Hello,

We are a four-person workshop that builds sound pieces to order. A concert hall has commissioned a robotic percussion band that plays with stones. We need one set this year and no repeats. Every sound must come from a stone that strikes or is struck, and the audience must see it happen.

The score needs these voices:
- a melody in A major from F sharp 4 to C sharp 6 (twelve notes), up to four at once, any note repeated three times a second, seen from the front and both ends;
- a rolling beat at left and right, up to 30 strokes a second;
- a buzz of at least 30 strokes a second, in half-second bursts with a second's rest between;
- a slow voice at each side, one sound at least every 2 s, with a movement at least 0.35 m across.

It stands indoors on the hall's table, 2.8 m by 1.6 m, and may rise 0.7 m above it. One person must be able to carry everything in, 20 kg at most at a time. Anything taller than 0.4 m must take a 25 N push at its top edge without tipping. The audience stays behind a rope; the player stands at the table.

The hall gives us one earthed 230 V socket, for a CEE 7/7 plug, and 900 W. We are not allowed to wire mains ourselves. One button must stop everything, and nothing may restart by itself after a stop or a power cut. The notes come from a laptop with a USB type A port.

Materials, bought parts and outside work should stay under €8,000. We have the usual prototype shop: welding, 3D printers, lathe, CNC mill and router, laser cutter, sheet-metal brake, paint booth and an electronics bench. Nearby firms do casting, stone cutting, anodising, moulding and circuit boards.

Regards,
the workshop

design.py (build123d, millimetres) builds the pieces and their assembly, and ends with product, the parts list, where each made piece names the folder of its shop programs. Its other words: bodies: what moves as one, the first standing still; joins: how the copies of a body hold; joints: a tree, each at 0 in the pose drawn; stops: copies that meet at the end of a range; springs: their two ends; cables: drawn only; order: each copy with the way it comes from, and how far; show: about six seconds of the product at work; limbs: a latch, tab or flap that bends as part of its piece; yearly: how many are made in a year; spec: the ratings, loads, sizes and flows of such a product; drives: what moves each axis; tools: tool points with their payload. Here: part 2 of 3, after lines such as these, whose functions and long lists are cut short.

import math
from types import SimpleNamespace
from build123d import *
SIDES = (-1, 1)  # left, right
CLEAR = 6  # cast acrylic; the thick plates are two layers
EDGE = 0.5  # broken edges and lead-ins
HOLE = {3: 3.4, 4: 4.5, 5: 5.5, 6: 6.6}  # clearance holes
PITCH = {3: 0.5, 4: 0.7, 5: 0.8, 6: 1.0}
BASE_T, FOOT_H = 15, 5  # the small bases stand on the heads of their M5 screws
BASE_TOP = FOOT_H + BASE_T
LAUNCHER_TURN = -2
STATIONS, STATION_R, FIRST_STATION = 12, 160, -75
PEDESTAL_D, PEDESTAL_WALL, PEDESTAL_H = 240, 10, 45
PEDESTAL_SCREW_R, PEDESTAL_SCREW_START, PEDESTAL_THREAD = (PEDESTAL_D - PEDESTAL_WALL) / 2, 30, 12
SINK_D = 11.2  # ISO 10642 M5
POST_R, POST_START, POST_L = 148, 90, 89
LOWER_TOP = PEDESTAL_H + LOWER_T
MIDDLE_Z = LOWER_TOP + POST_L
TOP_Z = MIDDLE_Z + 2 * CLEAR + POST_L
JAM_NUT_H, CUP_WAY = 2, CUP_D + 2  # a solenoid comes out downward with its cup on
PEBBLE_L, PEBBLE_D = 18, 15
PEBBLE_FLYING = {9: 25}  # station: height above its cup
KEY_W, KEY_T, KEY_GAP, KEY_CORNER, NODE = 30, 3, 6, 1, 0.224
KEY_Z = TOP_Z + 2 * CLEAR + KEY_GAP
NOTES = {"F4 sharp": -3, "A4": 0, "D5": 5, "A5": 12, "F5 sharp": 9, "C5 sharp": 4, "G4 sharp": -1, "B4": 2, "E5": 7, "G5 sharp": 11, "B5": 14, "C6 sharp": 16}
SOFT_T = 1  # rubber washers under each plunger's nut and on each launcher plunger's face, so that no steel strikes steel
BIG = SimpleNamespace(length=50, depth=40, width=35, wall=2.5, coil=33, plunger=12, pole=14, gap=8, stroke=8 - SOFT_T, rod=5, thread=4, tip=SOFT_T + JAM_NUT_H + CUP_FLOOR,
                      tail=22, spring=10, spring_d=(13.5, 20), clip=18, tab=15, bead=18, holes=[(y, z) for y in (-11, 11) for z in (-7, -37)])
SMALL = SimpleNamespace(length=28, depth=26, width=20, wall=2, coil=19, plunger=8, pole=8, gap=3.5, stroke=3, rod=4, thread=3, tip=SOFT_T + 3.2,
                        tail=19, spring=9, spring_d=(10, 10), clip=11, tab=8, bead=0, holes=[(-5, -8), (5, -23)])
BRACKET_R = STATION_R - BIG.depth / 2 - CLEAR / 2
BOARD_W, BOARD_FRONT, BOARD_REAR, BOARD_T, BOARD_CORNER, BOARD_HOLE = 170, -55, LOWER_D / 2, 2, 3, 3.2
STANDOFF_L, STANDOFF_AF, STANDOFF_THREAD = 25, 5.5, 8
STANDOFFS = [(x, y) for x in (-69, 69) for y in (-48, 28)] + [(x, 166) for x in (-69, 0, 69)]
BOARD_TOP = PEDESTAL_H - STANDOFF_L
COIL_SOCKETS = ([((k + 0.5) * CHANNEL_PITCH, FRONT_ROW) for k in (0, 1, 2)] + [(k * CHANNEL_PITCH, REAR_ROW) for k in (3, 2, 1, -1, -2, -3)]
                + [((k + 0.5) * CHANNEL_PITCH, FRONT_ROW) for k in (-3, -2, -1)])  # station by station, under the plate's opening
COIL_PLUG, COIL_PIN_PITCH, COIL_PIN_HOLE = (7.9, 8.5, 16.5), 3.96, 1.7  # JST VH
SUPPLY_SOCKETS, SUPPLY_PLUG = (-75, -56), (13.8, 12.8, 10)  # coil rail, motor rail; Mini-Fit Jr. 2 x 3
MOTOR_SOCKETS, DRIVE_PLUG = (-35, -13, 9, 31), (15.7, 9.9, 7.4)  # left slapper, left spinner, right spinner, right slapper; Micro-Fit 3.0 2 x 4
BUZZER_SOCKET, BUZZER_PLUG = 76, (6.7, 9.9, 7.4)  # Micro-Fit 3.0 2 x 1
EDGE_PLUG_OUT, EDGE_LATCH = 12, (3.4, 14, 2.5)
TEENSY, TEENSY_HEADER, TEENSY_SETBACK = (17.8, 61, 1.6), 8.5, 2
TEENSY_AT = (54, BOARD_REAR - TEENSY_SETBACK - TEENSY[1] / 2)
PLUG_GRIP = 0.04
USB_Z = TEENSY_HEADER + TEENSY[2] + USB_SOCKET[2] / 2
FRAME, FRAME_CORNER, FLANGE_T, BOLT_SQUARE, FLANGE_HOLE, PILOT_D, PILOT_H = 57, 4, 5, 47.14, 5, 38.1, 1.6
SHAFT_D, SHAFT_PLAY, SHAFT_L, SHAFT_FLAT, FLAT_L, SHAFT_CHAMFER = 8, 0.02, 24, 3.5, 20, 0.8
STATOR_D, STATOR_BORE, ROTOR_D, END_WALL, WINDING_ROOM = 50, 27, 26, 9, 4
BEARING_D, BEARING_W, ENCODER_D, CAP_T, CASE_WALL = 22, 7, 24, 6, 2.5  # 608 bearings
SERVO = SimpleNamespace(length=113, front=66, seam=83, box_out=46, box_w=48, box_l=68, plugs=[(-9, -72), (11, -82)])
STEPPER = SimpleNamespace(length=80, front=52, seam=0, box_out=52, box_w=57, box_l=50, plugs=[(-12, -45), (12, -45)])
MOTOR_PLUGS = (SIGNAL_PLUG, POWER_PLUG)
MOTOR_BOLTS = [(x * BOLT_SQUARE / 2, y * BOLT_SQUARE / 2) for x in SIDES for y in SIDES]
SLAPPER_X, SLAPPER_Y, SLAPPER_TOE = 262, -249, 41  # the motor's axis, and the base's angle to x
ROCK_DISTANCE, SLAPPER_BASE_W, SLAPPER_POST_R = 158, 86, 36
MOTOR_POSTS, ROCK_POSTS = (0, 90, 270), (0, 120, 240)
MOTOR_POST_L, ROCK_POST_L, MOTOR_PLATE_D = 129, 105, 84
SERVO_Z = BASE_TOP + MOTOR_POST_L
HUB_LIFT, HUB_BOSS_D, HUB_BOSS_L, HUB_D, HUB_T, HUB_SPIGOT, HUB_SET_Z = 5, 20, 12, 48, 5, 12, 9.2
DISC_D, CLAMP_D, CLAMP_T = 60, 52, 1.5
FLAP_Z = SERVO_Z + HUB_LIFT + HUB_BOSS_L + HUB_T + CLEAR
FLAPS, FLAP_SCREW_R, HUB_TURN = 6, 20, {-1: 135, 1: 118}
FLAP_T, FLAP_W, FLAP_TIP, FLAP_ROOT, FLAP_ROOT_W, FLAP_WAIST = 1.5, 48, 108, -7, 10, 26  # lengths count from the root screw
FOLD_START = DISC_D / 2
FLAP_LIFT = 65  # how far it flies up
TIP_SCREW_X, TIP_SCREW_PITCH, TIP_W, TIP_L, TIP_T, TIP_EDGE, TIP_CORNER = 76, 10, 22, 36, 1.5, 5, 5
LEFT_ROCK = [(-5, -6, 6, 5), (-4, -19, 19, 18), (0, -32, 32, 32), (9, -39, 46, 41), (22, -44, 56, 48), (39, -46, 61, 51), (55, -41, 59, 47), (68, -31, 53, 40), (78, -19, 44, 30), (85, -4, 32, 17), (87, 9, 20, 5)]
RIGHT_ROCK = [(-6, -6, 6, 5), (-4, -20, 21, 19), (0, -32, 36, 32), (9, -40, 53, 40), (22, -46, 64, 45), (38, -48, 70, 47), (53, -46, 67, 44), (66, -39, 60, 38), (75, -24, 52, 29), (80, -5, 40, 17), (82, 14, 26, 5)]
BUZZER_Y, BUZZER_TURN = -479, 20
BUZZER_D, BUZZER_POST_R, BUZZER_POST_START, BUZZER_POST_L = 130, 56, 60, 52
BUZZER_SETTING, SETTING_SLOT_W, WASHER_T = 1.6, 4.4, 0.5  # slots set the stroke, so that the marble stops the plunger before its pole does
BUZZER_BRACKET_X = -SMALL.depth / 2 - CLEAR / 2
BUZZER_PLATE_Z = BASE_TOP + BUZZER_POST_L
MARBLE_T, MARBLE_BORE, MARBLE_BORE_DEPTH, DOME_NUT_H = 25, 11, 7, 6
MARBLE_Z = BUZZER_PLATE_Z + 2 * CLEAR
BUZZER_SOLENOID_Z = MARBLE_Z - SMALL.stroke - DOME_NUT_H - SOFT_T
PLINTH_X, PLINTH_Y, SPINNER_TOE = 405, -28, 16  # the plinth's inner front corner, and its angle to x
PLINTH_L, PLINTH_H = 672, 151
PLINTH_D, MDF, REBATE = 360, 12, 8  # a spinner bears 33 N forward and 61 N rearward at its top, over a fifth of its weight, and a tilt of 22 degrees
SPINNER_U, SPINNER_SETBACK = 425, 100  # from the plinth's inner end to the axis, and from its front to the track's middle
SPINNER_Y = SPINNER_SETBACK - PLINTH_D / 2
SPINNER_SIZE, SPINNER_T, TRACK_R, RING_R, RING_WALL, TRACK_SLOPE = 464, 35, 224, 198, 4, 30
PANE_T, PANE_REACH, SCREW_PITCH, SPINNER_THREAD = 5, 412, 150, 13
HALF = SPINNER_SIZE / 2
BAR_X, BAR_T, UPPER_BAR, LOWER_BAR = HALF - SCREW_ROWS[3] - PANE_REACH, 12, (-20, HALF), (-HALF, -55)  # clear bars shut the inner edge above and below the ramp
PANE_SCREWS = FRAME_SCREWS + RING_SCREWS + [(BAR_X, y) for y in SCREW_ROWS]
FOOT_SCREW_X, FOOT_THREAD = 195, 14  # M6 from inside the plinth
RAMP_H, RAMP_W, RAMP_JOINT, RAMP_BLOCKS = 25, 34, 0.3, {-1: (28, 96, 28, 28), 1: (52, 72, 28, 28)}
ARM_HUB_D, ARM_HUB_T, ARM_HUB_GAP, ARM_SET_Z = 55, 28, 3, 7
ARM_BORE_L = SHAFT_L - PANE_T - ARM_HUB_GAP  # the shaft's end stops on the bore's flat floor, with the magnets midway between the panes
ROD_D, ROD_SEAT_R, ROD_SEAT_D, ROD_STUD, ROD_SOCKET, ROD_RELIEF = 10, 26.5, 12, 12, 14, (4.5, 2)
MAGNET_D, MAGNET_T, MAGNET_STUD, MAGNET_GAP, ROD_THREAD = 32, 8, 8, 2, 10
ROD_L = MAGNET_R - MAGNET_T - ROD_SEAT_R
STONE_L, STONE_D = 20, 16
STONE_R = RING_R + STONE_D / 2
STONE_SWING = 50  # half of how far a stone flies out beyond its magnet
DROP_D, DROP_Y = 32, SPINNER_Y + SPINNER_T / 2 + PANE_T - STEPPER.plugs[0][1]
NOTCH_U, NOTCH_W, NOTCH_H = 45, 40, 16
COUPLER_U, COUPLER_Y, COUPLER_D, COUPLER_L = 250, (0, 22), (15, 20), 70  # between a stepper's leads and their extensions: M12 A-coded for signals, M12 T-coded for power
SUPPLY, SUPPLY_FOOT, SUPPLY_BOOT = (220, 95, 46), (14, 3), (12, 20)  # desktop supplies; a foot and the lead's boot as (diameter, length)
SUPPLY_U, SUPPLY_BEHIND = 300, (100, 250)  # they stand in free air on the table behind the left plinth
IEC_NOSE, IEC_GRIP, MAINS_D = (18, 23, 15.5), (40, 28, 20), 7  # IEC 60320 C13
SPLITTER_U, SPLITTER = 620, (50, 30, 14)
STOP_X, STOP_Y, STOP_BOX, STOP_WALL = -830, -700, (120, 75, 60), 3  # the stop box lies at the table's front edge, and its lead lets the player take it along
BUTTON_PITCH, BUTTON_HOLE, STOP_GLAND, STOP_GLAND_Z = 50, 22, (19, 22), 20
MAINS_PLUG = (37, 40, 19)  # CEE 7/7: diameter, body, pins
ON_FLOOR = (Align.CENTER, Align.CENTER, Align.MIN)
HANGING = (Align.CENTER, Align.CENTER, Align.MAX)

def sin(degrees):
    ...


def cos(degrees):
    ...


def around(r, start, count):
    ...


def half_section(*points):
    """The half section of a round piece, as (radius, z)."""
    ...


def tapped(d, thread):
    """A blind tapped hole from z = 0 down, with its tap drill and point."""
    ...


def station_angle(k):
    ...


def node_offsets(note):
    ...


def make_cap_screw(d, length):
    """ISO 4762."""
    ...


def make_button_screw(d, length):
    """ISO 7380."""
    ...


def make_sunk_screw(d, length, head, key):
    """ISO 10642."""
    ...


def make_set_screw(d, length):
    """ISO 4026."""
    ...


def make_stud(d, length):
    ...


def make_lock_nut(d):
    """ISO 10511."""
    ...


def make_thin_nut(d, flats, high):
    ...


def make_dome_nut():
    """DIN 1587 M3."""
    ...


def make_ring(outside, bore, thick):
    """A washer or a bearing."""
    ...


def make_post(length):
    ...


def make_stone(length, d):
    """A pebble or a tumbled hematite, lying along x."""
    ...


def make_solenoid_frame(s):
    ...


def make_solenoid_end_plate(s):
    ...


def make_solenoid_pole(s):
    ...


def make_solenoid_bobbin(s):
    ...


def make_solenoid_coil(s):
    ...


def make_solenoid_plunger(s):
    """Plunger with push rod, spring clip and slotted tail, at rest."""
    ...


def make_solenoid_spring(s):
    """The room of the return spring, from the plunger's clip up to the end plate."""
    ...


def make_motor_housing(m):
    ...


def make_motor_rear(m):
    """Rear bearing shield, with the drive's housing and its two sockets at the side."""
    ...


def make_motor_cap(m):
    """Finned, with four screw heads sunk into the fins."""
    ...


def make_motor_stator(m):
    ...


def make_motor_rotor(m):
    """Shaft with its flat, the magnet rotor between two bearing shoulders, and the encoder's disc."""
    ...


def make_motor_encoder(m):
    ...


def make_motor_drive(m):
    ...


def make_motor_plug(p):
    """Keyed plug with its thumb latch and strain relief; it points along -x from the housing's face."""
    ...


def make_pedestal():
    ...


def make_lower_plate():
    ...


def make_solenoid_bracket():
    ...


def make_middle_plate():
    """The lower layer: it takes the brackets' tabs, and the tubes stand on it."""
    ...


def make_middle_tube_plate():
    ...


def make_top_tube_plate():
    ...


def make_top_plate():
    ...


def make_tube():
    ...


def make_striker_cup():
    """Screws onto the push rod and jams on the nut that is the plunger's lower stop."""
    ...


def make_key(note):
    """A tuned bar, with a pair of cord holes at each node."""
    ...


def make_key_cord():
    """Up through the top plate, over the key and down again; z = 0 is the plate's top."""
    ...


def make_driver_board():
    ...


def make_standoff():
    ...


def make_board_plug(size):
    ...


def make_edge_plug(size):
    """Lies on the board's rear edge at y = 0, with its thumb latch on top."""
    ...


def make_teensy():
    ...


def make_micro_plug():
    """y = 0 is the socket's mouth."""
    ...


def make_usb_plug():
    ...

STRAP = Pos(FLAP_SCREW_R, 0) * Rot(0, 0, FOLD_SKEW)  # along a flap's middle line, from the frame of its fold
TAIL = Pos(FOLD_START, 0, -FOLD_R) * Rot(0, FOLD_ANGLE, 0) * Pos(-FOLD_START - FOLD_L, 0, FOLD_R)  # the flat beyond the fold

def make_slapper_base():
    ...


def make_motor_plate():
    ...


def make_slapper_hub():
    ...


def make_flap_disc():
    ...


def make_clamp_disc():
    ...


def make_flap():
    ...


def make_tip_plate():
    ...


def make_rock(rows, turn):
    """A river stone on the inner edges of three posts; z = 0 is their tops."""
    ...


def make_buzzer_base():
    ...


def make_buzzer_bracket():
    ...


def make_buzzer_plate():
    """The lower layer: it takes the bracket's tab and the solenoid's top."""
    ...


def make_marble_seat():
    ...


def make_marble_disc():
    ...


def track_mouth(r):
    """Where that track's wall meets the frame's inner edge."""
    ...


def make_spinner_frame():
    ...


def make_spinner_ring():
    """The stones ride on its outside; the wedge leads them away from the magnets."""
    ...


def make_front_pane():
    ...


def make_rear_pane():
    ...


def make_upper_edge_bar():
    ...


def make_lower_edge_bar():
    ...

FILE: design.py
def make_ramp_block(length):
    """Marble; the origin is the top of its low end."""
    slope = sin(TRACK_SLOPE) / cos(TRACK_SLOPE)
    with BuildPart() as block:
        with BuildSketch():
            Polygon(*[(-x, x * slope - drop) for x, drop in ((RAMP_JOINT, 0), (length, 0), (length, RAMP_H), (RAMP_JOINT, RAMP_H))], align=None)
        extrude(amount=RAMP_W / 2, both=True)
    return block.part


ROD_Z = SPINNER_T / 2 - ARM_HUB_GAP  # the rods' axis above the hub's back


def make_arm_hub():
    with BuildPart() as hub:
        Cylinder(ARM_HUB_D / 2, ARM_HUB_T, align=ON_FLOOR)
        Cylinder(SHAFT_D / 2, ARM_BORE_L, align=ON_FLOOR, mode=Mode.SUBTRACT)
        chamfer(hub.edges().group_by(Axis.Z)[0] + hub.edges().group_by(Axis.Z)[-1], EDGE)
        with Locations(*[Pos(0, side * ROD_SEAT_R, ROD_Z) * Rot(-90 * side, 0, 0) for side in SIDES]):
            Cylinder(ROD_SEAT_D / 2, ROD_D, align=ON_FLOOR, mode=Mode.SUBTRACT)
            add(tapped(6, ROD_SOCKET), mode=Mode.SUBTRACT)
        with BuildSketch(Plane.YZ):
            with Locations((0, ARM_SET_Z)):
                Circle(5 / 2)
        extrude(amount=ARM_HUB_D, mode=Mode.SUBTRACT)
    return hub.part


def make_arm_rod():
    """An M6 stud for the hub below z = 0, and an M5 thread for the magnet at the tip."""
    relief_d, relief_w = ROD_RELIEF
    with BuildPart() as rod:
        revolve(half_section((0, -ROD_STUD), (3 - 0.8, -ROD_STUD), (3, 0.8 - ROD_STUD), (3, -relief_w), (relief_d / 2, -relief_w), (relief_d / 2, 0),
                             (ROD_D / 2, 0), (ROD_D / 2, ROD_L), (0, ROD_L)), Axis.Z)
        with Locations((0, 0, ROD_L)):
            add(tapped(5, ROD_THREAD), mode=Mode.SUBTRACT)
    return rod.part


def make_pot_magnet():
    with BuildPart() as magnet:
        Cylinder(MAGNET_D / 2, MAGNET_T, align=ON_FLOOR)
        fillet(magnet.edges().sort_by(Axis.Z)[0], MAGNET_T / 2)
        Cylinder(5 / 2, MAGNET_STUD, align=HANGING)
    return magnet.part


# ================================================================ plinths; boards lie with their inner face up
PLINTH_LIP = MDF - REBATE


def along(side, u):
    """From the plinth's middle, for a place u from its inner end."""
    return side * (u - PLINTH_L / 2)


def make_plinth_front():
    with BuildPart() as board:
        Box(PLINTH_L, PLINTH_H, MDF, align=(Align.CENTER, Align.MIN, Align.MIN))
        with BuildSketch(Plane.XY.offset(MDF)):
            Rectangle(PLINTH_L, PLINTH_H, align=(Align.CENTER, Align.MIN))
            Rectangle(PLINTH_L - 2 * MDF, PLINTH_H - MDF, align=(Align.CENTER, Align.MIN), mode=Mode.SUBTRACT)
        extrude(amount=-REBATE, mode=Mode.SUBTRACT)
    return board.part


def make_plinth_back():
    """With a cable notch at either end, so that it serves both plinths."""
    with BuildPart() as board:
        add(make_plinth_front())
        with BuildSketch():
            with Locations(*[(along(side, NOTCH_U), 0) for side in SIDES]):
                RectangleRounded(NOTCH_W, 2 * NOTCH_H, NOTCH_H / 2)
        extrude(amount=MDF, mode=Mode.SUBTRACT)
    return board.part


def make_plinth_end():
    with BuildPart() as board:
        Box(PLINTH_D - 2 * PLINTH_LIP, PLINTH_H, MDF, align=(Align.CENTER, Align.MIN, Align.MIN))
        with Locations((0, PLINTH_H, MDF)):
            Box(PLINTH_D, MDF, REBATE, align=(Align.CENTER, Align.MAX, Align.MAX), mode=Mode.SUBTRACT)
    return board.part


def make_plinth_top():
    with BuildPart() as board:
        Box(PLINTH_L - 2 * PLINTH_LIP, PLINTH_D - 2 * PLINTH_LIP, MDF)
        with Locations(*[(along(1, SPINNER_U + side * FOOT_SCREW_X), SPINNER_Y) for side in SIDES]):
            Hole(HOLE[6] / 2)
        with Locations((along(1, SPINNER_U), DROP_Y)):
            Hole(DROP_D / 2)
    return board.part


def make_lead_coupler(d):
    """Lies along x."""
    with BuildPart() as coupler:
        Cylinder(d / 2, COUPLER_L, rotation=(0, 90, 0))
        chamfer(coupler.edges().filter_by(GeomType.CIRCLE), 3)
    return coupler.part


# ================================================================ mains
SUPPLY_AXIS = SUPPLY_FOOT[1] + SUPPLY[2] / 2


def make_power_supply():
    """On four feet; the C14 inlet is at -x, and the 24 V lead leaves at +x."""
    (long, wide, _), (foot_d, foot_h), (boot_d, boot_l) = SUPPLY, SUPPLY_FOOT, SUPPLY_BOOT
    with BuildPart() as supply:
        with Locations((0, 0, foot_h)):
            Box(*SUPPLY, align=ON_FLOOR)
        fillet(supply.edges(), 5)
        with GridLocations(long - 3 * foot_d, wide - 2 * foot_d, 2, 2):
            Cylinder(foot_d / 2, foot_h, align=ON_FLOOR)
        with Locations((-long / 2, 0, SUPPLY_AXIS)):
            Box(*IEC_NOSE[:2], IEC_NOSE[2] - PLUG_GRIP, align=(Align.MIN, Align.CENTER, Align.CENTER), mode=Mode.SUBTRACT)
        with Locations(Pos(long / 2, 0, SUPPLY_AXIS) * Rot(0, 90, 0)):
            Cylinder(boot_d / 2, boot_l, align=ON_FLOOR)
    return supply.part


def make_inlet_plug():
    """x = 0 is the inlet's mouth."""
    with BuildPart() as plug:
        Box(*IEC_GRIP, align=(Align.MAX, Align.CENTER, Align.CENTER))
        fillet(plug.edges().filter_by(Axis.X), 5)
        Box(*IEC_NOSE, align=(Align.MIN, Align.CENTER, Align.CENTER))
    return plug.part


def make_lead_splitter():
    with BuildPart() as splitter:
        Box(*SPLITTER, align=ON_FLOOR)
        fillet(splitter.edges().filter_by(Axis.Z), 3)
    return splitter.part


def make_stop_box():
    """Shut, with a gland at each end; the two buttons stand in its lid."""
    (long, wide, high), (gland_d, gland_l) = STOP_BOX, STOP_GLAND
    with BuildPart() as box:
        Box(*STOP_BOX, align=ON_FLOOR)
        fillet(box.edges().filter_by(Axis.Z), 2 * STOP_WALL)
        with Locations(*[Pos(side * long / 2, 0, STOP_GLAND_Z) * Rot(0, 90 * side, 0) for side in SIDES]):
            Cylinder(gland_d / 2, gland_l, align=ON_FLOOR)
        with Locations((0, 0, STOP_WALL)):
            Box(long - 2 * STOP_WALL, wide - 2 * STOP_WALL, high - 2 * STOP_WALL, align=ON_FLOOR, mode=Mode.SUBTRACT)
        with Locations(*[(side * BUTTON_PITCH / 2, 0, high) for side in SIDES]):
            Hole(BUTTON_HOLE / 2, STOP_WALL)
    return box.part


def make_stop_button():
    """Mushroom head on its bush; z = 0 is the lid's top."""
    with BuildPart() as button:
        revolve(half_section((0, -16), (BUTTON_HOLE / 2, -16), (BUTTON_HOLE / 2, 0), (15, 0), (15, 10), (10, 10), (10, 18), (20, 18), (20, 28), (0, 28)), Axis.Z)
        fillet(button.edges().sort_by(Axis.Z)[-1], 7)
    return button.part


def make_start_button():
    """Sunk in its collar, so that it can't be pressed by chance."""
    with BuildPart() as button:
        revolve(half_section((0, -16), (BUTTON_HOLE / 2, -16), (BUTTON_HOLE / 2, 0), (14, 0), (14, 10), (11, 10), (11, 8), (0, 8)), Axis.Z)
    return button.part


def make_mains_plug():
    """Lies along x, its lead at x = 0."""
    d, body, pins = MAINS_PLUG
    with BuildPart() as plug:
        with BuildSketch(Plane.YZ):
            Circle(d / 2)
        extrude(amount=-body)
        chamfer(plug.edges().sort_by(Axis.X)[-1], d / 4)
        with BuildSketch(Plane.YZ.offset(-body)):
            with GridLocations(19, 0, 2, 1):
                Circle(4.8 / 2)
        extrude(amount=-pins)
    return plug.part


# ================================================================ places
UPSIDE_DOWN = Rot(180, 0, 0)
FLAT_IN = Rot(0, 0, 30)  # a post turns a flat to the middle of its group
UPRIGHT = Rot(0, 90, 0) * Rot(0, 0, 90)  # a flat piece stood up, its thickness along x
LAUNCHER = Rot(0, 0, LAUNCHER_TURN)
BUZZER = Pos(0, BUZZER_Y) * Rot(0, 0, BUZZER_TURN)
STATION = [LAUNCHER * Rot(0, 0, station_angle(k)) * Pos(STATION_R, 0) for k in range(STATIONS)]
SOLENOID = [s * Pos(0, 0, MIDDLE_Z) for s in STATION]
BUZZER_SOLENOID = BUZZER * Pos(0, 0, BUZZER_SOLENOID_Z)
KEY = {note: s * Pos(0, 0, KEY_Z) for note, s in zip(NOTES, STATION)}
LAUNCHER_POST = [LAUNCHER * Rot(0, 0, POST_START + 120 * k) * Pos(POST_R, 0) * FLAT_IN for k in range(3)]
BUZZER_POST = [BUZZER * Rot(0, 0, BUZZER_POST_START + 120 * k) * Pos(BUZZER_POST_R, 0) * FLAT_IN for k in range(3)]
BOARD = LAUNCHER * Pos(0, 0, BOARD_TOP)
BOARD_EDGE = BOARD * Pos(0, BOARD_REAR)
SLAPPER_TURN = {-1: 180 + SLAPPER_TOE, 1: -SLAPPER_TOE}
SLAPPER = {side: Pos(side * SLAPPER_X, SLAPPER_Y) * Rot(0, 0, SLAPPER_TURN[side]) for side in SIDES}
MOTOR_POST = [SLAPPER[side] * Rot(0, 0, a) * Pos(SLAPPER_POST_R, 0) * FLAT_IN for side in SIDES for a in MOTOR_POSTS]
ROCK_POST = [SLAPPER[side] * Pos(ROCK_DISTANCE, 0) * Rot(0, 0, a) * Pos(SLAPPER_POST_R, 0) * FLAT_IN for side in SIDES for a in ROCK_POSTS]
ROCK = {side: SLAPPER[side] * Pos(ROCK_DISTANCE, 0, BASE_TOP + ROCK_POST_L) * Rot(0, 0, -SLAPPER_TURN[side]) for side in SIDES}
SERVO_AT = [SLAPPER[side] * Pos(0, 0, SERVO_Z) for side in SIDES]
HUB = [Pos(side * SLAPPER_X, SLAPPER_Y) * Rot(0, 0, HUB_TURN[side]) for side in SIDES]
FLAP = [hub * Rot(0, 0, k * 360 / FLAPS) * Pos(0, 0, FLAP_Z) for hub in HUB for k in range(FLAPS)]
TIP = [flap * TAIL * STRAP * Pos(TIP_SCREW_X, 0) for flap in FLAP]
PLINTH = {side: Pos(side * PLINTH_X, PLINTH_Y) * Rot(0, 0, -side * SPINNER_TOE) * Pos(side * PLINTH_L / 2, PLINTH_D / 2) for side in SIDES}
BACK = {side: PLINTH[side] * Pos(0, PLINTH_D / 2) * Rot(90, 0, 0) for side in SIDES}
FACE = {side: PLINTH[side] * Pos(along(side, SPINNER_U), SPINNER_Y, PLINTH_H + HALF) * Rot(90, 0, 0) for side in SIDES}  # z toward the audience
SPINNER = {side: FACE[side] * Rot(0, 90 - 90 * side, 0) for side in SIDES}  # the left one is the right one turned round
STEPPER_AT = [FACE[side] * Pos(0, 0, -SPINNER_T / 2 - PANE_T) * Rot(0, 0, 90) for side in SIDES]
ARM = [FACE[side] * Pos(0, 0, ARM_HUB_GAP - SPINNER_T / 2) for side in SIDES]
ARM_ROD = [arm * Pos(0, end * ROD_SEAT_R, ROD_Z) * Rot(-90 * end, 0, 0) for arm in ARM for end in SIDES]
RAMP = [(length, SPINNER[side] * Pos(-HALF - run, run * sin(TRACK_SLOPE) / cos(TRACK_SLOPE) - track_mouth(TRACK_R)[1], side * (RAMP_W - SPINNER_T) / 2))
        for side in SIDES for k, length in enumerate(RAMP_BLOCKS[side]) for run in [sum(RAMP_BLOCKS[side][:k])]]
COUPLER = [[PLINTH[side] * Pos(along(side, COUPLER_U), y, d / 2) for side in SIDES] for y, d in zip(COUPLER_Y, COUPLER_D)]  # signals, power
MOTOR_PLUG_AT = [[place * Pos(-m.box_out, *m.plugs[line]) for m, places in ((SERVO, SERVO_AT), (STEPPER, STEPPER_AT)) for place in places] for line in (0, 1)]
BEHIND = PLINTH[-1] * Pos(0, PLINTH_D / 2)  # the foot of the left plinth's back
SUPPLY_AT = [BEHIND * Pos(along(-1, SUPPLY_U), y) for y in SUPPLY_BEHIND]
INLET = [place * Pos(-SUPPLY[0] / 2, 0, SUPPLY_AXIS) for place in SUPPLY_AT]
SPLITTER_AT = BEHIND * Pos(along(-1, SPLITTER_U), sum(SUPPLY_BEHIND) / 2)
STOP_AT = Pos(STOP_X, STOP_Y) * Rot(0, 0, 90)
MAINS_END = Pos(STOP_X - 160, STOP_Y - 110, MAINS_PLUG[0] / 2)
USB_END = Pos(150, 380)

if __name__ == "__main__":
    post, motor_post, rock_post, buzzer_post = (make_post(length) for length in (POST_L, MOTOR_POST_L, ROCK_POST_L, BUZZER_POST_L))
    post_screw, plate_screw, base_screw, pane_screw = make_cap_screw(5, 25), make_button_screw(5, 20), make_cap_screw(5, 25), make_button_screw(5, 16)
    pedestal_screw, stud, standoff, board_screw = make_sunk_screw(5, 20, SINK_D, 3), make_stud(5, 36), make_standoff(), make_button_screw(3, 8)
    bracket, solenoid_screw, tube, cup = make_solenoid_bracket(), make_button_screw(3, 10), make_tube(), make_striker_cup()
    pebble, cord, hematite = make_stone(PEBBLE_L, PEBBLE_D), make_key_cord(), make_stone(STONE_L, STONE_D)
    frame, end_plate, pole, bobbin = make_solenoid_frame(BIG), make_solenoid_end_plate(BIG), make_solenoid_pole(BIG), make_solenoid_bobbin(BIG)
    coil, plunger, spring = make_solenoid_coil(BIG), make_solenoid_plunger(BIG), make_solenoid_spring(BIG)
    coil_plug, supply_plug, drive_plug = make_board_plug(COIL_PLUG), make_edge_plug(SUPPLY_PLUG), make_edge_plug(DRIVE_PLUG)
    signal_plug, motor_plug = (make_motor_plug(p) for p in MOTOR_PLUGS)
    servo, stepper = (SimpleNamespace(housing=make_motor_housing(m), rear=make_motor_rear(m), cap=make_motor_cap(m), stator=make_motor_stator(m), rotor=make_motor_rotor(m),
                                      encoder=make_motor_encoder(m), drive=make_motor_drive(m)) for m in (SERVO, STEPPER))
    bearing, motor_nut, servo_screw, stepper_screw = make_ring(BEARING_D, SHAFT_D, BEARING_W), make_lock_nut(4), make_cap_screw(4, 25), make_cap_screw(4, 16)
    slapper_base, motor_plate, hub, hub_screw = make_slapper_base(), make_motor_plate(), make_slapper_hub(), make_set_screw(4, 6)
    flap_disc, clamp_disc, flap, tip_plate = make_flap_disc(), make_clamp_disc(), make_flap(), make_tip_plate()
    flap_screw, tip_screw, tip_nut = make_button_screw(3, 14), make_button_screw(3, 8), make_lock_nut(3)
    marble_screw, marble_washer = make_cap_screw(5, 40), make_ring(10, 5.3, 1)
    spinner_frame, ring, front_pane, rear_pane = make_spinner_frame(), make_spinner_ring(), make_front_pane(), make_rear_pane()
    upper_bar, lower_bar = make_upper_edge_bar(), make_lower_edge_bar()
    arm_hub, arm_screw, rod, magnet = make_arm_hub(), make_set_screw(5, 20), make_arm_rod(), make_pot_magnet()
    block = {length: make_ramp_block(length) for length, _ in RAMP}
    plinth_front, plinth_back, plinth_end, plinth_top = make_plinth_front(), make_plinth_back(), make_plinth_end(), make_plinth_top()
    signal_coupler, coupler = (make_lead_coupler(d) for d in COUPLER_D)
    foot_screw, foot_washer, supply, inlet_plug = make_cap_screw(6, 25), make_ring(18, 6.4, 1.6), make_power_supply(), make_inlet_plug()
    washer, jam_nut = make_ring(7, 3.2, WASHER_T), make_thin_nut(BIG.thread, 7, JAM_NUT_H)
    rest_washer, pole_washer = make_ring(8, BIG.thread + 0.2, SOFT_T), make_ring(BIG.plunger - 1, BIG.rod + 0.4, SOFT_T)
    assembly = Compound(children=[
        LAUNCHER * make_pedestal(),  # Pedestal-1
        LAUNCHER * Pos(0, 0, PEDESTAL_H) * make_lower_plate(),  # Lower plate-1
        *[LAUNCHER * Pos(x, y, LOWER_TOP) * pedestal_screw for x, y in around(PEDESTAL_SCREW_R, PEDESTAL_SCREW_START, 3)],  # Pedestal screw
        *[p * Pos(0, 0, z) * post for z in (LOWER_TOP, MIDDLE_Z + 2 * CLEAR) for p in LAUNCHER_POST],  # Launcher post
        *[p * Pos(0, 0, PEDESTAL_H) * UPSIDE_DOWN * post_screw for p in LAUNCHER_POST],  # Post screw
        *[p * Pos(0, 0, MIDDLE_Z + CLEAR + 18) * stud for p in LAUNCHER_POST],  # Post stud
        *[s * Pos(BRACKET_R - STATION_R - CLEAR / 2, 0, LOWER_TOP) * UPRIGHT * bracket for s in STATION],  # Solenoid bracket
        *[s * frame for s in SOLENOID],  # Solenoid frame
        *[s * end_plate for s in SOLENOID],  # Solenoid end plate
        *[s * pole for s in SOLENOID],  # Solenoid pole
        *[s * bobbin for s in SOLENOID],  # Solenoid bobbin
        *[s * coil for s in SOLENOID],  # Solenoid coil
        *[s * plunger for s in SOLENOID],  # Solenoid plunger
        *[s * Pos(0, 0, -BIG.wall - BIG.pole - BIG.gap) * pole_washer for s in SOLENOID],  # Solenoid pole washer
        *[s * rest_washer for s in SOLENOID],  # Solenoid rest washer
        *[s * Pos(0, 0, -BIG.length - BIG.spring) * spring for s in SOLENOID],  # Solenoid spring
        *[s * Pos(-BIG.depth / 2 - CLEAR, y, z) * Rot(0, -90, 0) * solenoid_screw for s in SOLENOID for y, z in BIG.holes],  # Solenoid screw
        LAUNCHER * Pos(0, 0, MIDDLE_Z) * make_middle_plate(),  # Middle plate-1
        LAUNCHER * Pos(0, 0, MIDDLE_Z + CLEAR) * make_middle_tube_plate(),  # Middle tube plate-1
        *[s * Pos(0, 0, SOFT_T) * jam_nut for s in SOLENOID],  # Jam nut
        *[s * Pos(0, 0, SOFT_T + JAM_NUT_H) * cup for s in SOLENOID],  # Striker cup
        *[s * Pos(0, 0, BIG.tip + PEBBLE_D / 2 + PEBBLE_FLYING.get(k, 0)) * pebble for k, s in enumerate(SOLENOID)],  # Pebble
        *[s * Pos(0, 0, CLEAR) * tube for s in SOLENOID],  # Tube
        LAUNCHER * Pos(0, 0, TOP_Z) * make_top_tube_plate(),  # Top tube plate-1
        LAUNCHER * Pos(0, 0, TOP_Z + CLEAR) * make_top_plate(),  # Top plate-1
        *[p * Pos(0, 0, TOP_Z + 2 * CLEAR) * plate_screw for p in LAUNCHER_POST],  # Plate screw
        KEY["F4 sharp"] * make_key("F4 sharp"),  # Key F4 sharp-1
        KEY["G4 sharp"] * make_key("G4 sharp"),  # Key G4 sharp-1
        KEY["A4"] * make_key("A4"),  # Key A4-1
        KEY["B4"] * make_key("B4"),  # Key B4-1
        KEY["C5 sharp"] * make_key("C5 sharp"),  # Key C5 sharp-1
        KEY["D5"] * make_key("D5"),  # Key D5-1
        KEY["E5"] * make_key("E5"),  # Key E5-1
        KEY["F5 sharp"] * make_key("F5 sharp"),  # Key F5 sharp-1
        KEY["G5 sharp"] * make_key("G5 sharp"),  # Key G5 sharp-1
        KEY["A5"] * make_key("A5"),  # Key A5-1
        KEY["B5"] * make_key("B5"),  # Key B5-1
        KEY["C6 sharp"] * make_key("C6 sharp"),  # Key C6 sharp-1
        *[KEY[note] * Pos(x, 0, -KEY_GAP) * cord for note in NOTES for x in node_offsets(note)],  # Key cord
        BOARD * Pos(0, 0, -BOARD_T) * make_driver_board(),  # Driver board-1
        *[BOARD * Pos(x, y) * standoff for x, y in STANDOFFS],  # Standoff
        *[BOARD * Pos(x, y, -BOARD_T) * UPSIDE_DOWN * board_screw for x, y in STANDOFFS],  # Board screw
        BOARD * Pos(*TEENSY_AT) * make_teensy(),  # Teensy-1
        *[BOARD * Pos(x, y) * coil_plug for x, y in COIL_SOCKETS],  # Coil plug
        *[BOARD_EDGE * Pos(x, 0) * supply_plug for x in SUPPLY_SOCKETS],  # Supply plug
        *[BOARD_EDGE * Pos(x, 0) * drive_plug for x in MOTOR_SOCKETS],  # Drive plug
        BOARD_EDGE * Pos(BUZZER_SOCKET, 0) * make_edge_plug(BUZZER_PLUG),  # Buzzer plug-1
        BOARD_EDGE * Pos(TEENSY_AT[0], -TEENSY_SETBACK, USB_Z) * make_micro_plug(),  # Micro USB plug-1
        USB_END * make_usb_plug(),  # USB plug-1
        *[SLAPPER[side] * Pos(0, 0, FOOT_H) * slapper_base for side in SIDES],  # Slapper base
        *[p * Pos(0, 0, BASE_TOP) * motor_post for p in MOTOR_POST],  # Motor post
        *[p * Pos(0, 0, BASE_TOP) * rock_post for p in ROCK_POST],  # Rock post
        *[p * Pos(0, 0, FOOT_H) * UPSIDE_DOWN * base_screw for p in MOTOR_POST + ROCK_POST + BUZZER_POST],  # Base screw
        *[m * Pos(0, 0, z) * motor_plate for m in SERVO_AT for z in (0, CLEAR)],  # Motor plate
        *[p * Pos(0, 0, SERVO_Z + 2 * CLEAR) * plate_screw for p in MOTOR_POST],  # Plate screw
        *[m * servo.housing for m in SERVO_AT],  # Servo housing
        *[m * servo.rear for m in SERVO_AT],  # Servo rear housing
        *[m * servo.cap for m in SERVO_AT],  # Servo cap
        *[m * servo.stator for m in SERVO_AT],  # Servo stator
        *[h * Pos(0, 0, SERVO_Z) * servo.rotor for h in HUB],  # Servo rotor
        *[m * Pos(0, 0, z) * bearing for m in SERVO_AT for z in (-END_WALL, -SERVO.front - BEARING_W)],  # Servo bearing
        *[m * servo.encoder for m in SERVO_AT],  # Servo encoder board
        *[m * servo.drive for m in SERVO_AT],  # Servo drive board
        *[m * Pos(x, y, 2 * CLEAR) * servo_screw for m in SERVO_AT for x, y in MOTOR_BOLTS],  # Servo screw
        *[m * Pos(x, y, -FLANGE_T) * UPSIDE_DOWN * motor_nut for m in SERVO_AT + STEPPER_AT for x, y in MOTOR_BOLTS],  # Motor nut
        *[p * signal_plug for p in MOTOR_PLUG_AT[0]],  # Signal plug
        *[p * motor_plug for p in MOTOR_PLUG_AT[1]],  # Motor plug
        *[h * Pos(0, 0, SERVO_Z + HUB_LIFT) * hub for h in HUB],  # Slapper hub
        *[h * Pos(SHAFT_FLAT + 6, 0, SERVO_Z + HUB_LIFT + HUB_SET_Z) * Rot(0, 90, 0) * hub_screw for h in HUB],  # Hub set screw
        *[h * Pos(0, 0, FLAP_Z - CLEAR) * flap_disc for h in HUB],  # Flap disc
        *[f * flap for f in FLAP],  # Flap
        *[h * Pos(0, 0, FLAP_Z + FLAP_T) * clamp_disc for h in HUB],  # Clamp disc
        *[f * STRAP * Pos(0, 0, FLAP_T + CLAMP_T) * flap_screw for f in FLAP],  # Flap screw
        *[t * Pos(0, 0, -TIP_T) * tip_plate for t in TIP],  # Tip plate
        *[t * Pos(0, side * TIP_SCREW_PITCH / 2, FLAP_T) * tip_screw for t in TIP for side in SIDES],  # Tip screw
        *[t * Pos(0, side * TIP_SCREW_PITCH / 2, -TIP_T) * UPSIDE_DOWN * tip_nut for t in TIP for side in SIDES],  # Tip nut

        ROCK[-1] * make_rock(LEFT_ROCK, SLAPPER_TURN[-1]),  # Left rock-1
        ROCK[1] * make_rock(RIGHT_ROCK, SLAPPER_TURN[1]),  # Right rock-1
        BUZZER * Pos(0, 0, FOOT_H) * make_buzzer_base(),  # Buzzer base-1
        *[p * Pos(0, 0, BASE_TOP) * buzzer_post for p in BUZZER_POST],  # Buzzer post
        BUZZER * Pos(BUZZER_BRACKET_X - CLEAR / 2, 0, BASE_TOP) * UPRIGHT * make_buzzer_bracket(),  # Buzzer bracket-1
        BUZZER_SOLENOID * make_solenoid_frame(SMALL),  # Buzzer frame-1
        BUZZER_SOLENOID * make_solenoid_end_plate(SMALL),  # Buzzer end plate-1
        BUZZER_SOLENOID * make_solenoid_pole(SMALL),  # Buzzer pole-1
        BUZZER_SOLENOID * make_solenoid_bobbin(SMALL),  # Buzzer bobbin-1
        BUZZER_SOLENOID * make_solenoid_coil(SMALL),  # Buzzer coil-1
        BUZZER_SOLENOID * make_solenoid_plunger(SMALL),  # Buzzer plunger-1
        BUZZER_SOLENOID * Pos(0, 0, -SMALL.length - SMALL.spring) * make_solenoid_spring(SMALL),  # Buzzer spring-1
        BUZZER_SOLENOID * make_ring(6, SMALL.thread + 0.2, SOFT_T),  # Buzzer rest washer-1
        BUZZER_SOLENOID * Pos(0, 0, SOFT_T) * make_dome_nut(),  # Striker nut-1
        *[BUZZER_SOLENOID * Pos(-SMALL.depth / 2 - CLEAR, y, z) * Rot(0, -90, 0) * washer for y, z in SMALL.holes],  # Buzzer washer
        *[BUZZER_SOLENOID * Pos(-SMALL.depth / 2 - CLEAR - WASHER_T, y, z) * Rot(0, -90, 0) * solenoid_screw for y, z in SMALL.holes],  # Buzzer screw
        BUZZER * Pos(0, 0, BUZZER_PLATE_Z) * make_buzzer_plate(),  # Buzzer plate-1
        BUZZER * Pos(0, 0, BUZZER_PLATE_Z + CLEAR) * make_marble_seat(),  # Marble seat-1
        BUZZER * Pos(0, 0, MARBLE_Z) * make_marble_disc(),  # Marble disc-1
        *[p * Pos(0, 0, MARBLE_Z + MARBLE_T - MARBLE_BORE_DEPTH) * marble_washer for p in BUZZER_POST],  # Marble washer
        *[p * Pos(0, 0, MARBLE_Z + MARBLE_T - MARBLE_BORE_DEPTH + 1) * marble_screw for p in BUZZER_POST],  # Marble screw
        *[SPINNER[side] * spinner_frame for side in SIDES],  # Spinner frame
        *[SPINNER[side] * ring for side in SIDES],  # Spinner ring
        *[SPINNER[side] * Pos(0, 0, (side * (SPINNER_T + PANE_T) - PANE_T) / 2) * front_pane for side in SIDES],  # Front pane
        *[SPINNER[side] * Pos(0, 0, (-side * (SPINNER_T + PANE_T) - PANE_T) / 2) * rear_pane for side in SIDES],  # Rear pane
        *[SPINNER[side] * Pos(BAR_X - BAR_T / 2, 0) * UPRIGHT * upper_bar for side in SIDES],  # Upper edge bar
        *[SPINNER[side] * Pos(BAR_X - BAR_T / 2, 0) * UPRIGHT * lower_bar for side in SIDES],  # Lower edge bar
        *[FACE[side] * Pos(side * x, y) * turn * Pos(0, 0, SPINNER_T / 2 + PANE_T) * pane_screw for side in SIDES for turn in (UPSIDE_DOWN, Pos()) for x, y in PANE_SCREWS],  # Pane screw
        *[p * block[length] for length, p in RAMP if length == 28],  # Ramp block 28
        *[p * block[length] for length, p in RAMP if length == 52],  # Ramp block 52
        *[p * block[length] for length, p in RAMP if length == 72],  # Ramp block 72
        *[p * block[length] for length, p in RAMP if length == 96],  # Ramp block 96
        *[m * stepper.housing for m in STEPPER_AT],  # Stepper housing
        *[m * stepper.rear for m in STEPPER_AT],  # Stepper rear housing
        *[m * stepper.cap for m in STEPPER_AT],  # Stepper cap
        *[m * stepper.stator for m in STEPPER_AT],  # Stepper stator
        *[m * Rot(0, 0, -90) * stepper.rotor for m in STEPPER_AT],  # Stepper rotor
        *[m * Pos(0, 0, z) * bearing for m in STEPPER_AT for z in (-END_WALL, -STEPPER.front - BEARING_W)],  # Stepper bearing
        *[m * stepper.encoder for m in STEPPER_AT],  # Stepper encoder board
        *[m * stepper.drive for m in STEPPER_AT],  # Stepper drive board
        *[m * Pos(x, y, PANE_T) * stepper_screw for m in STEPPER_AT for x, y in MOTOR_BOLTS],  # Stepper screw
        *[a * arm_hub for a in ARM],  # Arm hub
        *[a * Pos(SHAFT_FLAT + 20, 0, ARM_SET_Z) * Rot(0, 90, 0) * arm_screw for a in ARM],  # Arm set screw
        *[r * rod for r in ARM_ROD],  # Arm rod
        *[r * Pos(0, 0, ROD_L) * magnet for r in ARM_ROD],  # Pot magnet
        *[FACE[side] * Pos(0, end * STONE_R) * hematite for side in SIDES for end in SIDES],  # Hematite
        *[PLINTH[side] * Rot(0, 0, 180) * Pos(0, PLINTH_D / 2) * Rot(90, 0, 0) * plinth_front for side in SIDES],  # Plinth front
        *[PLINTH[side] * Rot(0, 0, turn) * Pos(0, PLINTH_L / 2) * Rot(90, 0, 0) * plinth_end for side in SIDES for turn in (90, -90)],  # Plinth end
        *[PLINTH[side] * Pos(0, 0, PLINTH_H - MDF / 2) * Rot(0, 90 - 90 * side, 0) * plinth_top for side in SIDES],  # Plinth top
        *[BACK[side] * plinth_back for side in SIDES],  # Plinth back
        *[FACE[side] * Pos(end * FOOT_SCREW_X, -HALF - MDF) * Rot(90, 0, 0) * foot_washer for side in SIDES for end in SIDES],  # Foot washer
        *[FACE[side] * Pos(end * FOOT_SCREW_X, -HALF - MDF - 1.6) * Rot(90, 0, 0) * foot_screw for side in SIDES for end in SIDES],  # Foot screw
        *[c * signal_coupler for c in COUPLER[0]],  # Signal coupler
        *[c * coupler for c in COUPLER[1]],  # Lead coupler
        *[p * supply for p in SUPPLY_AT],  # Power supply
        *[p * inlet_plug for p in INLET],  # Inlet plug
        SPLITTER_AT * make_lead_splitter(),  # Lead splitter-1
        STOP_AT * make_stop_box(),  # Stop box-1
        STOP_AT * Pos(-BUTTON_PITCH / 2, 0, STOP_BOX[2]) * make_stop_button(),  # Stop button-1
        STOP_AT * Pos(BUTTON_PITCH / 2, 0, STOP_BOX[2]) * make_start_button(),  # Start button-1
        MAINS_END * make_mains_plug(),  # Mains plug-1
    ])


# ================================================================ the product
def point(place, x=0, y=0, z=0):
    return [round(v, 3) for v in (place * Pos(x, y, z)).position]


def way(place, x=0, y=0, z=0):
    return [round(v, 6) for v in ((place * Pos(x, y, z)).position - place.position).normalized()]


def copies(name, count, group=0):
    """The names of one group of so many copies."""
    return [f"{name}-{group * count + k + 1}" for k in range(count)]


def thread(d, start, end, male=False, pitch=None):
    return {"male": male, "d": d, "pitch": pitch or PITCH[d], "from": list(start), "to": list(end)}


def made(name, material, finish, **more):
    return {name: {"folder": name.lower().replace(" ", "_"), "material": material, "finish": finish, **more}}


def bought(name, sold_as, finish, material, grams=None, **more):
    return {name: {"bought": sold_as, "finish": finish, "material": material, **({"grams": grams} if grams else {}), **more}}


def solenoid_pieces(name, sold_as, s, grams):
    cheeks = [thread(3, (side * s.depth / 2, y, z), (side * (s.depth / 2 - s.wall), y, z)) for y, z in s.holes for side in SIDES]
    parts = [("frame", "zinc steel", "steel", {"threads": cheeks}), ("end plate", "zinc steel", "steel", {}), ("pole", "zinc steel", "steel", {}), ("bobbin", "black plastic", "PA6-GF30", {}),
             ("coil", "#12299c plastic", "copper", {}), ("plunger", "chrome", "steel", {"threads": [thread(s.thread, (0, 0, s.tip), (0, 0, 0), male=True)]}), ("spring", "stainless steel", "spring steel", {})]
    return {k: v for (part, finish, material, more), g in zip(parts, grams) for k, v in bought(f"{name} {part}", sold_as, finish, material, g, **more).items()}


def motor_pieces(name, sold_as, housing, grams):
    parts = [("housing", housing, "aluminium"), ("rear housing", "#18181c paint", "aluminium"), ("cap", "#18181c paint", "aluminium"), ("stator", "copper", "steel"), ("rotor", "stainless steel", "steel"),
             ("bearing", "stainless steel", "steel"), ("encoder board", "green plastic", "FR4"), ("drive board", "green plastic", "FR4")]
    return {k: v for (part, finish, material), g in zip(parts, grams) for k, v in bought(f"{name} {part}", sold_as, finish, material, g).items()}


def solenoid_unit(name, n):
    return [f"{name} {part}-{n}" for part in ("frame", "end plate", "pole", "bobbin", "coil", "plunger", "spring")]


def motor_unit(name, k):
    return [f"{name} {part}-{k + 1}" for part in ("housing", "rear housing", "cap", "stator", "rotor", "encoder board", "drive board")] + copies(f"{name} bearing", 2, k)


def motor_plugs(k):
    return [f"Signal plug-{k + 1}", f"Motor plug-{k + 1}"]


ALUMINIUM, UP, DOWN = "aluminium 6061-T6", [0, 0, 1], [0, 0, -1]
HAND = ("left", "right")
STOP_SWITCH = "enclosed no-volt release switch, 2-pole 230 V 16 A, with latching stop button, start button, 6.3 A slow fuse and cord grips, its plug lead and Y lead fitted by the supplier"
PIECES = {}
for name in ("Pedestal", "Lower plate", "Launcher post", "Slapper base", "Motor post", "Rock post", "Slapper hub", "Clamp disc", "Tip plate", "Buzzer base", "Buzzer post",
             "Spinner frame", "Spinner ring", *(f"Key {note}" for note in NOTES)):
    PIECES |= made(name, ALUMINIUM, "aluminium")
for name in ("Solenoid bracket", "Middle plate", "Middle tube plate", "Tube", "Top tube plate", "Top plate", "Motor plate", "Flap disc", "Buzzer bracket", "Buzzer plate", "Marble seat",
             "Front pane", "Rear pane", "Upper edge bar", "Lower edge bar"):
    PIECES |= made(name, "acrylic", "clear")
for name in ("Plinth front", "Plinth end", "Plinth top", "Plinth back"):
    PIECES |= made(name, "MDF", "white paint")
# What turns or shakes is locked: screws that pass through acrylic have a nylon patch, since liquid locker crazes it;
# the set screws, arm rods, magnets, jam nuts and striker nut go on with medium thread locker
for name, size in {"Pedestal screw": "ISO10642 M5x20", "Post screw": "ISO4762 M5x25", "Post stud": "ROD M5x36", "Solenoid screw": "ISO7380 M3x10", "Plate screw": "ISO7380 M5x20",
                   "Board screw": "ISO7380 M3x8", "Base screw": "ISO4762 M5x25", "Servo screw": "ISO4762 M4x25", "Motor nut": "ISO10511 M4", "Hub set screw": "ISO4026 M4x6",
                   "Flap screw": "ISO7380 M3x14", "Tip screw": "ISO7380 M3x8", "Tip nut": "ISO10511 M3", "Striker nut": "DIN1587 M3", "Buzzer screw": "ISO7380 M3x10",
                   "Marble screw": "ISO4762 M5x40", "Pane screw": "ISO7380 M5x16", "Stepper screw": "ISO4762 M4x16", "Arm set screw": "ISO4026 M5x20", "Jam nut": "ISO4035 M4",
                   "Foot screw": "ISO4762 M6x25", "Buzzer washer": "ISO7089 M3"}.items():
    PIECES[name] = {"bought": size, "finish": "stainless steel"}
for length in sorted({length for length, _ in RAMP}):
    PIECES |= bought(f"Ramp block {length}", f"marble block {length} x {RAMP_H} x {RAMP_W}, cut to size", "#b4b5c2 paint", "marble", round(length * RAMP_H * RAMP_W * 0.0027))
PIECES |= {
    **made("Striker cup", "acetal (POM)", "white plastic"),
    **made("Flap", "leather", "#232528 plastic", flexible=True),  # imitation leather
    **made("Arm hub", ALUMINIUM, "aluminium", threads=[thread(6, (0, side * ROD_SEAT_R, ROD_Z), (0, side * (ROD_SEAT_R - ROD_SOCKET), ROD_Z)) for side in SIDES]),
    **made("Arm rod", ALUMINIUM, "aluminium", threads=[thread(6, (0, 0, -ROD_STUD), (0, 0, -ROD_RELIEF[1]), male=True)]),
    **made("Driver board", "FR4", "green plastic"),
    "Marble washer": {"bought": "NYLON M5"},
    **bought("Foot washer", "large washer for M6, 6.4 x 18 x 1.6", "stainless steel", "stainless steel 304", 2.8),
    **solenoid_pieces("Solenoid", "open-frame push solenoid 50 x 40 x 35, 24 V 75 W at 10% duty, 25 N", BIG, (85, 24, 10, 6, 150, 48, 0.5)),
    **solenoid_pieces("Buzzer", "open-frame push solenoid 28 x 26 x 20, 24 V 24 W at 10% duty, 15 N", SMALL, (23, 7, 2, 2, 28, 14, 0.3)),
    **motor_pieces("Servo", "NEMA 23 servo motor with built-in drive, settable torque limit, encoder, enable input and index and fault outputs, 24 V 4 A, 0.9 N m, 2 N m peak", "#18181c paint", (230, 200, 45, 480, 230, 12, 10, 35)),
    **motor_pieces("Stepper", "NEMA 23 stepper motor with built-in drive, encoder, enable input and index and fault outputs, 24 V 3 A, 1.5 N m holding", "#8c8e94 paint", (190, 130, 50, 340, 170, 12, 10, 30)),
    **bought("Motor plug", "keyed 2-pole power plug with latch and strain relief, 9 A", "black plastic", "PA6", 4),
    **bought("Signal plug", "keyed 8-pole signal plug with latch and strain relief", "black plastic", "PA6", 6),
    **bought("Key cord", "elastic cord 3 mm, knotted", "black rubber", "rubber", 1.2),
    **bought("Solenoid rest washer", "rubber washer 8 x 4.2 x 1, cut to size", "black rubber", "rubber", 0.05),
    **bought("Solenoid pole washer", "rubber washer 11 x 5.4 x 1, cut to size", "black rubber", "rubber", 0.1),
    **bought("Buzzer rest washer", "rubber washer 6 x 3.2 x 1, cut to size", "black rubber", "rubber", 0.03),
    **bought("Pebble", "river pebble 15 mm", "#6e6764 paint", "stone", 5.5),
    **bought("Hematite", "tumbled magnetic hematite stone 20 mm", "#34343a paint", "stone", 13),
    **bought("Left rock", "river stone, about 105 mm", "#dcd9d8 paint", "stone", 1450),
    **bought("Right rock", "river stone, about 120 mm", "#c6b79f paint", "stone", 1450),
    **bought("Marble disc", "marble disc 130 x 25, cut to size and honed", "#d4d5e0 paint", "marble", 885),
    **bought("Pot magnet", "neodymium pot magnet 32 x 8 with M5 stud", "chrome", "steel", 46, threads=[thread(5, (0, 0, 0), (0, 0, -MAGNET_STUD), male=True)]),
    **bought("Standoff", "hexagon standoff M3 x 25, male and female", "brass", "brass", 5,
             threads=[thread(3, (0, 0, 0), (0, 0, STANDOFF_THREAD)), thread(3, (0, 0, STANDOFF_L), (0, 0, STANDOFF_L + STANDOFF_THREAD), male=True)]),
    **bought("Teensy", "Teensy 4.1 microcontroller module on headers, 5 V, with its VUSB link cut and a pin on VUSB", "green plastic", "FR4", 12),
    **bought("Coil plug", "JST VH 2-pole socket with plug, 10 A", "white plastic", "PA6", 2),
    **bought("Supply plug", "Mini-Fit Jr. 6-pole right-angle socket with latching plug, three poles of 8 A each way", "black plastic", "PA6", 7),
    **bought("Drive plug", "Micro-Fit 3.0 8-pole right-angle socket with latching plug, 5.5 A a pole", "black plastic", "PA6", 4),
    **bought("Buzzer plug", "Micro-Fit 3.0 2-pole right-angle socket with latching plug, 7 A", "black plastic", "PA6", 2),
    **bought("Lead coupler", "M12 T-coded power plug and socket, 4-pole 12 A", "black plastic", "PA6", 35),
    **bought("Signal coupler", "M12 A-coded signal plug and socket, 8-pole 2 A", "black plastic", "PA6", 25),
    **bought("USB plug", "USB type A plug on its lead", "black plastic", "PVC", 8),
    **bought("Micro USB plug", "USB micro-B plug on its lead", "black plastic", "PVC", 3),
    **bought("Power supply", "closed desktop power supply 230 V to 24 V 15 A 360 W in free air, earthed C14 inlet, fuse, overload and thermal cut-out", "black plastic", "PC V0", 1300),
    **bought("Inlet plug", "IEC C13 plug moulded on its three-core lead, 10 A", "black plastic", "PVC", 30),
    **bought("Lead splitter", "moulded Y joint of a three-core mains lead, 10 A", "black plastic", "PVC", 30),
    **bought("Mains plug", "CEE 7/7 earthed plug moulded on its three-core lead, 16 A", "black plastic", "PVC", 45),
    **bought("Stop box", STOP_SWITCH, "yellow plastic", "PC V0", 320),
    **bought("Stop button", STOP_SWITCH, "red plastic", "PA6", 25),
    **bought("Start button", STOP_SWITCH, "green plastic", "PA6", 15),
}

BODIES, JOINTS, DRIVES, STOPS, SPRINGS, LIMBS, JOINS = {"frame": []}, [], [], [], [], [], []
THROW = KEY_Z - MIDDLE_Z - BIG.tip - PEBBLE_D  # 92 mm, for which a pebble must leave at 1.3 m/s; a mean 13 N over 7 mm, less spring and weight, give 60 g 1.6 m/s


def add_solenoid(joint, name, n, place, s, nut, anvil, rated, peak, carried=()):
    BODIES[joint] = [f"{name} plunger-{n}", nut, f"{name} rest washer-{n}", *carried]
    JOINS.append([f"{name} rest washer-{n}", nut, "glue"])
    JOINTS.append({"name": joint, "type": "slide", "on": "frame", "moves": joint, "at": point(place, z=-s.length / 2), "axis": UP, "range": [0, s.stroke]})
    DRIVES.append({"joint": joint, "by": [f"{name} coil-{n}", f"{name} plunger-{n}"], "rated": rated, "peak": peak, "speed": 2000})
    STOPS.extend([{"joint": joint, "at": 0, "between": [f"{name} rest washer-{n}", f"{name} frame-{n}"]}, {"joint": joint, "at": s.stroke, "between": anvil}])
    SPRINGS.append({"copy": f"{name} spring-{n}", "from": ["frame", point(place, z=-s.length)], "to": [joint, point(place, z=-s.length - s.spring)]})


for k, note in enumerate(NOTES):
    n, flying = k + 1, PEBBLE_FLYING.get(k, 0)
    add_solenoid(f"plunger {n}", "Solenoid", n, SOLENOID[k], BIG, f"Jam nut-{n}", [f"Solenoid pole washer-{n}", f"Solenoid pole-{n}"], 5, 25, [f"Striker cup-{n}", f"Solenoid pole washer-{n}"])
    BODIES[f"pebble {n}"] = [f"Pebble-{n}"]
    JOINTS.append({"name": f"pebble {n}", "type": "slide", "on": f"plunger {n}", "moves": f"pebble {n}", "at": point(SOLENOID[k], z=BIG.tip + PEBBLE_D / 2 + flying), "axis": UP,
                   "range": [-flying, THROW - flying], "slack": True, "holds_by": "posed" if flying else "load"})
    STOPS += [{"joint": f"pebble {n}", "at": -flying, "between": [f"Pebble-{n}", f"Solenoid plunger-{n}"]}, {"joint": f"pebble {n}", "at": THROW - flying, "between": [f"Pebble-{n}", f"Key {note}-1"]}]
    JOINS += [[cord_copy, f"Key {note}-1", "tie"] for cord_copy in copies("Key cord", 2, k)] + [[f"Solenoid bracket-{n}", "Middle plate-1", "glue"], [f"Solenoid pole washer-{n}", f"Solenoid plunger-{n}", "glue"]]
add_solenoid("buzzer", "Buzzer", 1, BUZZER_SOLENOID, SMALL, "Striker nut-1", ["Striker nut-1", "Marble disc-1"], 3, 15)
JOINS.append(["Buzzer bracket-1", "Buzzer plate-1", "glue"])

for k, side in enumerate(SIDES):
    n, slapper, spinner = k + 1, f"{HAND[k]} slapper", f"{HAND[k]} spinner"
    BODIES[slapper] = [f"Servo rotor-{n}", f"Slapper hub-{n}", f"Hub set screw-{n}", f"Flap disc-{n}", f"Clamp disc-{n}", *copies("Flap", FLAPS, k), *copies("Flap screw", FLAPS, k),
                       *copies("Tip plate", FLAPS, k), *copies("Tip screw", 2 * FLAPS, k), *copies("Tip nut", 2 * FLAPS, k)]
    JOINTS.append({"name": slapper, "type": "hinge", "on": "frame", "moves": slapper, "at": point(SERVO_AT[k]), "axis": UP})
    DRIVES.append({"joint": slapper, "by": [f"Servo stator-{n}", f"Servo rotor-{n}"], "rated": 0.9, "peak": 2, "speed": 2400})  # the motor's own torques; its drive is set to give 0.5 N m at most
    JOINS += [[f"{HAND[k].title()} rock-1", post_copy, "rests"] for post_copy in copies("Rock post", 3, k)]
    BODIES[spinner] = [f"Stepper rotor-{n}", f"Arm hub-{n}", f"Arm set screw-{n}", *copies("Arm rod", 2, k), *copies("Pot magnet", 2, k)]
    JOINTS.append({"name": spinner, "type": "hinge", "on": "frame", "moves": spinner, "at": point(STEPPER_AT[k]), "axis": way(SPINNER[side], z=1)})
    DRIVES.append({"joint": spinner, "by": [f"Stepper stator-{n}", f"Stepper rotor-{n}"], "rated": 1, "peak": 1.5, "speed": 720})  # the motor's top speed; it plays at SPIN_RPM
    # A magnet pulls with 3 N on a stone on the ring and 1 N on one that lies on the track, which weighs 0.13 N; it binds that stone with 8 mJ or more, and 30 rpm ask 2.7 mJ.
    for stone, level, end in zip(copies("Hematite", 2, k), ("lower", "upper"), SIDES):
        BODIES[f"{HAND[k]} {level} stone"] = [stone]
        JOINTS.append({"name": f"{HAND[k]} {level} stone", "type": "hinge", "on": spinner, "moves": f"{HAND[k]} {level} stone", "at": point(SPINNER[side], y=end * (STONE_R + STONE_SWING)),
                       "axis": way(SPINNER[side], z=1), "slack": True, "holds_by": "load"})
    boards = [f"Plinth front-{n}", f"Plinth back-{n}"]
    JOINS += [[a, b, "glue"] for a in boards for b in [f"Plinth top-{n}", *copies("Plinth end", 2, k)]] + [[f"Plinth top-{n}", end, "glue"] for end in copies("Plinth end", 2, k)]
    JOINS += [[plug, f"{motor} rear housing-{n}", "snap"] for motor, group in (("Servo", k), ("Stepper", 2 + k)) for plug in motor_plugs(group)]
    JOINS.append([f"Inlet plug-{n}", f"Power supply-{n}", "press"])

RAMP_COPIES = [f"Ramp block {length}-{sum(other == length for other, _ in RAMP[:k + 1])}" for k, (length, _) in enumerate(RAMP)]
JOINS += [[name, f"Rear pane-{k // 4 + 1}", "glue"] for k, name in enumerate(RAMP_COPIES)]
ON_BOARD = ["Teensy-1", *copies("Coil plug", len(COIL_SOCKETS)), *copies("Supply plug", 2), *copies("Drive plug", 4), "Buzzer plug-1"]
JOINS += [[name, "Driver board-1", "solder"] for name in ON_BOARD]  # only the sockets are soldered, and their plugs pull out
JOINS.append(["Micro USB plug-1", "Teensy-1", "press"])


FLAP_LEAD = 27  # degrees from a flap's root screw to the middle of its tip


def past_rock(k, turned):
    """Degrees by which a flap has passed its rock, with the hub turned so far."""
    side = SIDES[k // FLAPS]
    return (HUB_TURN[side] + k * 360 / FLAPS + FLAP_LEAD + turned - SLAPPER_TURN[side] + 180) % 360 - 180


for k, place in enumerate(FLAP):
    LIMBS.append({"name": f"flap {k + 1}", "of": f"Flap-{k + 1}", "box": [[FOLD_START, -FLAP_W, -FLAP_TIP], [FLAP_TIP, FLAP_TIP, 2 * FLAP_T]], "at": point(place, FOLD_START, FLAP_W / 2, FLAP_T),
                  "axis": way(place, y=-1), "range": [0, FLAP_LIFT], "with": [f"Tip plate-{k + 1}", *copies("Tip screw", 2, k), *copies("Tip nut", 2, k)],
                  **({"after": {f"{HAND[k // FLAPS]} slapper": 90}} if abs(past_rock(k, 0)) < 180 / FLAPS else {})})


# ---------------------------------------------------------------- cables
def cable(d, finish, *points):
    """A fixed cable through these points, heading at each from the one before to the one after, and level where it lies on the table."""
    spots = [Vector(*p) for p in points]
    legs = [(b - a).normalized() for a, b in zip(spots, spots[1:])]
    heads = [legs[0], *[Vector((a + b).X, (a + b).Y, (a + b).Z * (p.Z > d + 1)).normalized() for a, b, p in zip(legs, legs[1:], spots[1:])], legs[-1]]
    for k, (a, b) in enumerate(zip(legs, legs[1:])):
        if a.dot(b) > 0.9999:  # three points in line stay straight: a plug or a gland holds them
            heads[k:k + 3] = [a] * 3
    return {"d": d, "finish": finish, "through": [["frame", [round(v, 2) for v in p], [round(v, 3) for v in h]] for p, h in zip(spots, heads)]}


def coil_lead(k, pole):
    x, y = COIL_SOCKETS[k]
    x, z = x + (pole - 0.5) * COIL_PIN_PITCH, -8 - 10 * pole
    return cable(1.6, "#1c2468 plastic", point(SOLENOID[k], 0, BIG.coil / 2, z), point(SOLENOID[k], -8, 23, z), point(SOLENOID[k], -30, 23, z + 2), point(SOLENOID[k], -85, 4 + 4 * pole, z - 8),
                 point(BOARD, x, y, 62), point(BOARD, x, y, 30), point(BOARD, x, y, COIL_PLUG[2]))


def from_board(x, z, out=EDGE_PLUG_OUT):
    """Straight out of a plug at the board's rear edge."""
    return [point(BOARD_EDGE, x, out + run, z) for run in (0, 5, 10)]


def from_drive_plug(k, line):
    """A motor's signal cable and power cable share one plug at the board; the power cable lies on the outer side."""
    x = MOTOR_SOCKETS[k] + SIDES[k // 2] * (3.5 if line else -2.5)
    return x, MOTOR_PLUGS[line].cable, from_board(x, DRIVE_PLUG[2] / 2)


def motor_end(k, line):
    plug = MOTOR_PLUGS[line]
    return [point(MOTOR_PLUG_AT[line][k], -plug.out - plug.boot - run) for run in (16, 0)]


def slapper_cable(k, line):
    (x, d, start), side, r = from_drive_plug(3 * k, line), SIDES[k], (160, 146)[line]
    return cable(d, "black rubber", *start, [x + side * 40, 268 - 12 * line, d / 2 + 7], [side * (r - 12), 225, d / 2], [side * r, 120, d / 2], [side * r, 10, d / 2], [side * (r - 8), -55, d / 2],
                 [side * (r + 4), -125, 48 - 20 * line], *motor_end(k, line))


def through_notch(side, lane, d):
    """From behind a plinth in through its notch."""
    return [point(PLINTH[side], along(side, NOTCH_U + lane), PLINTH_D / 2 + behind, d / 2) for behind in (25, -20)]
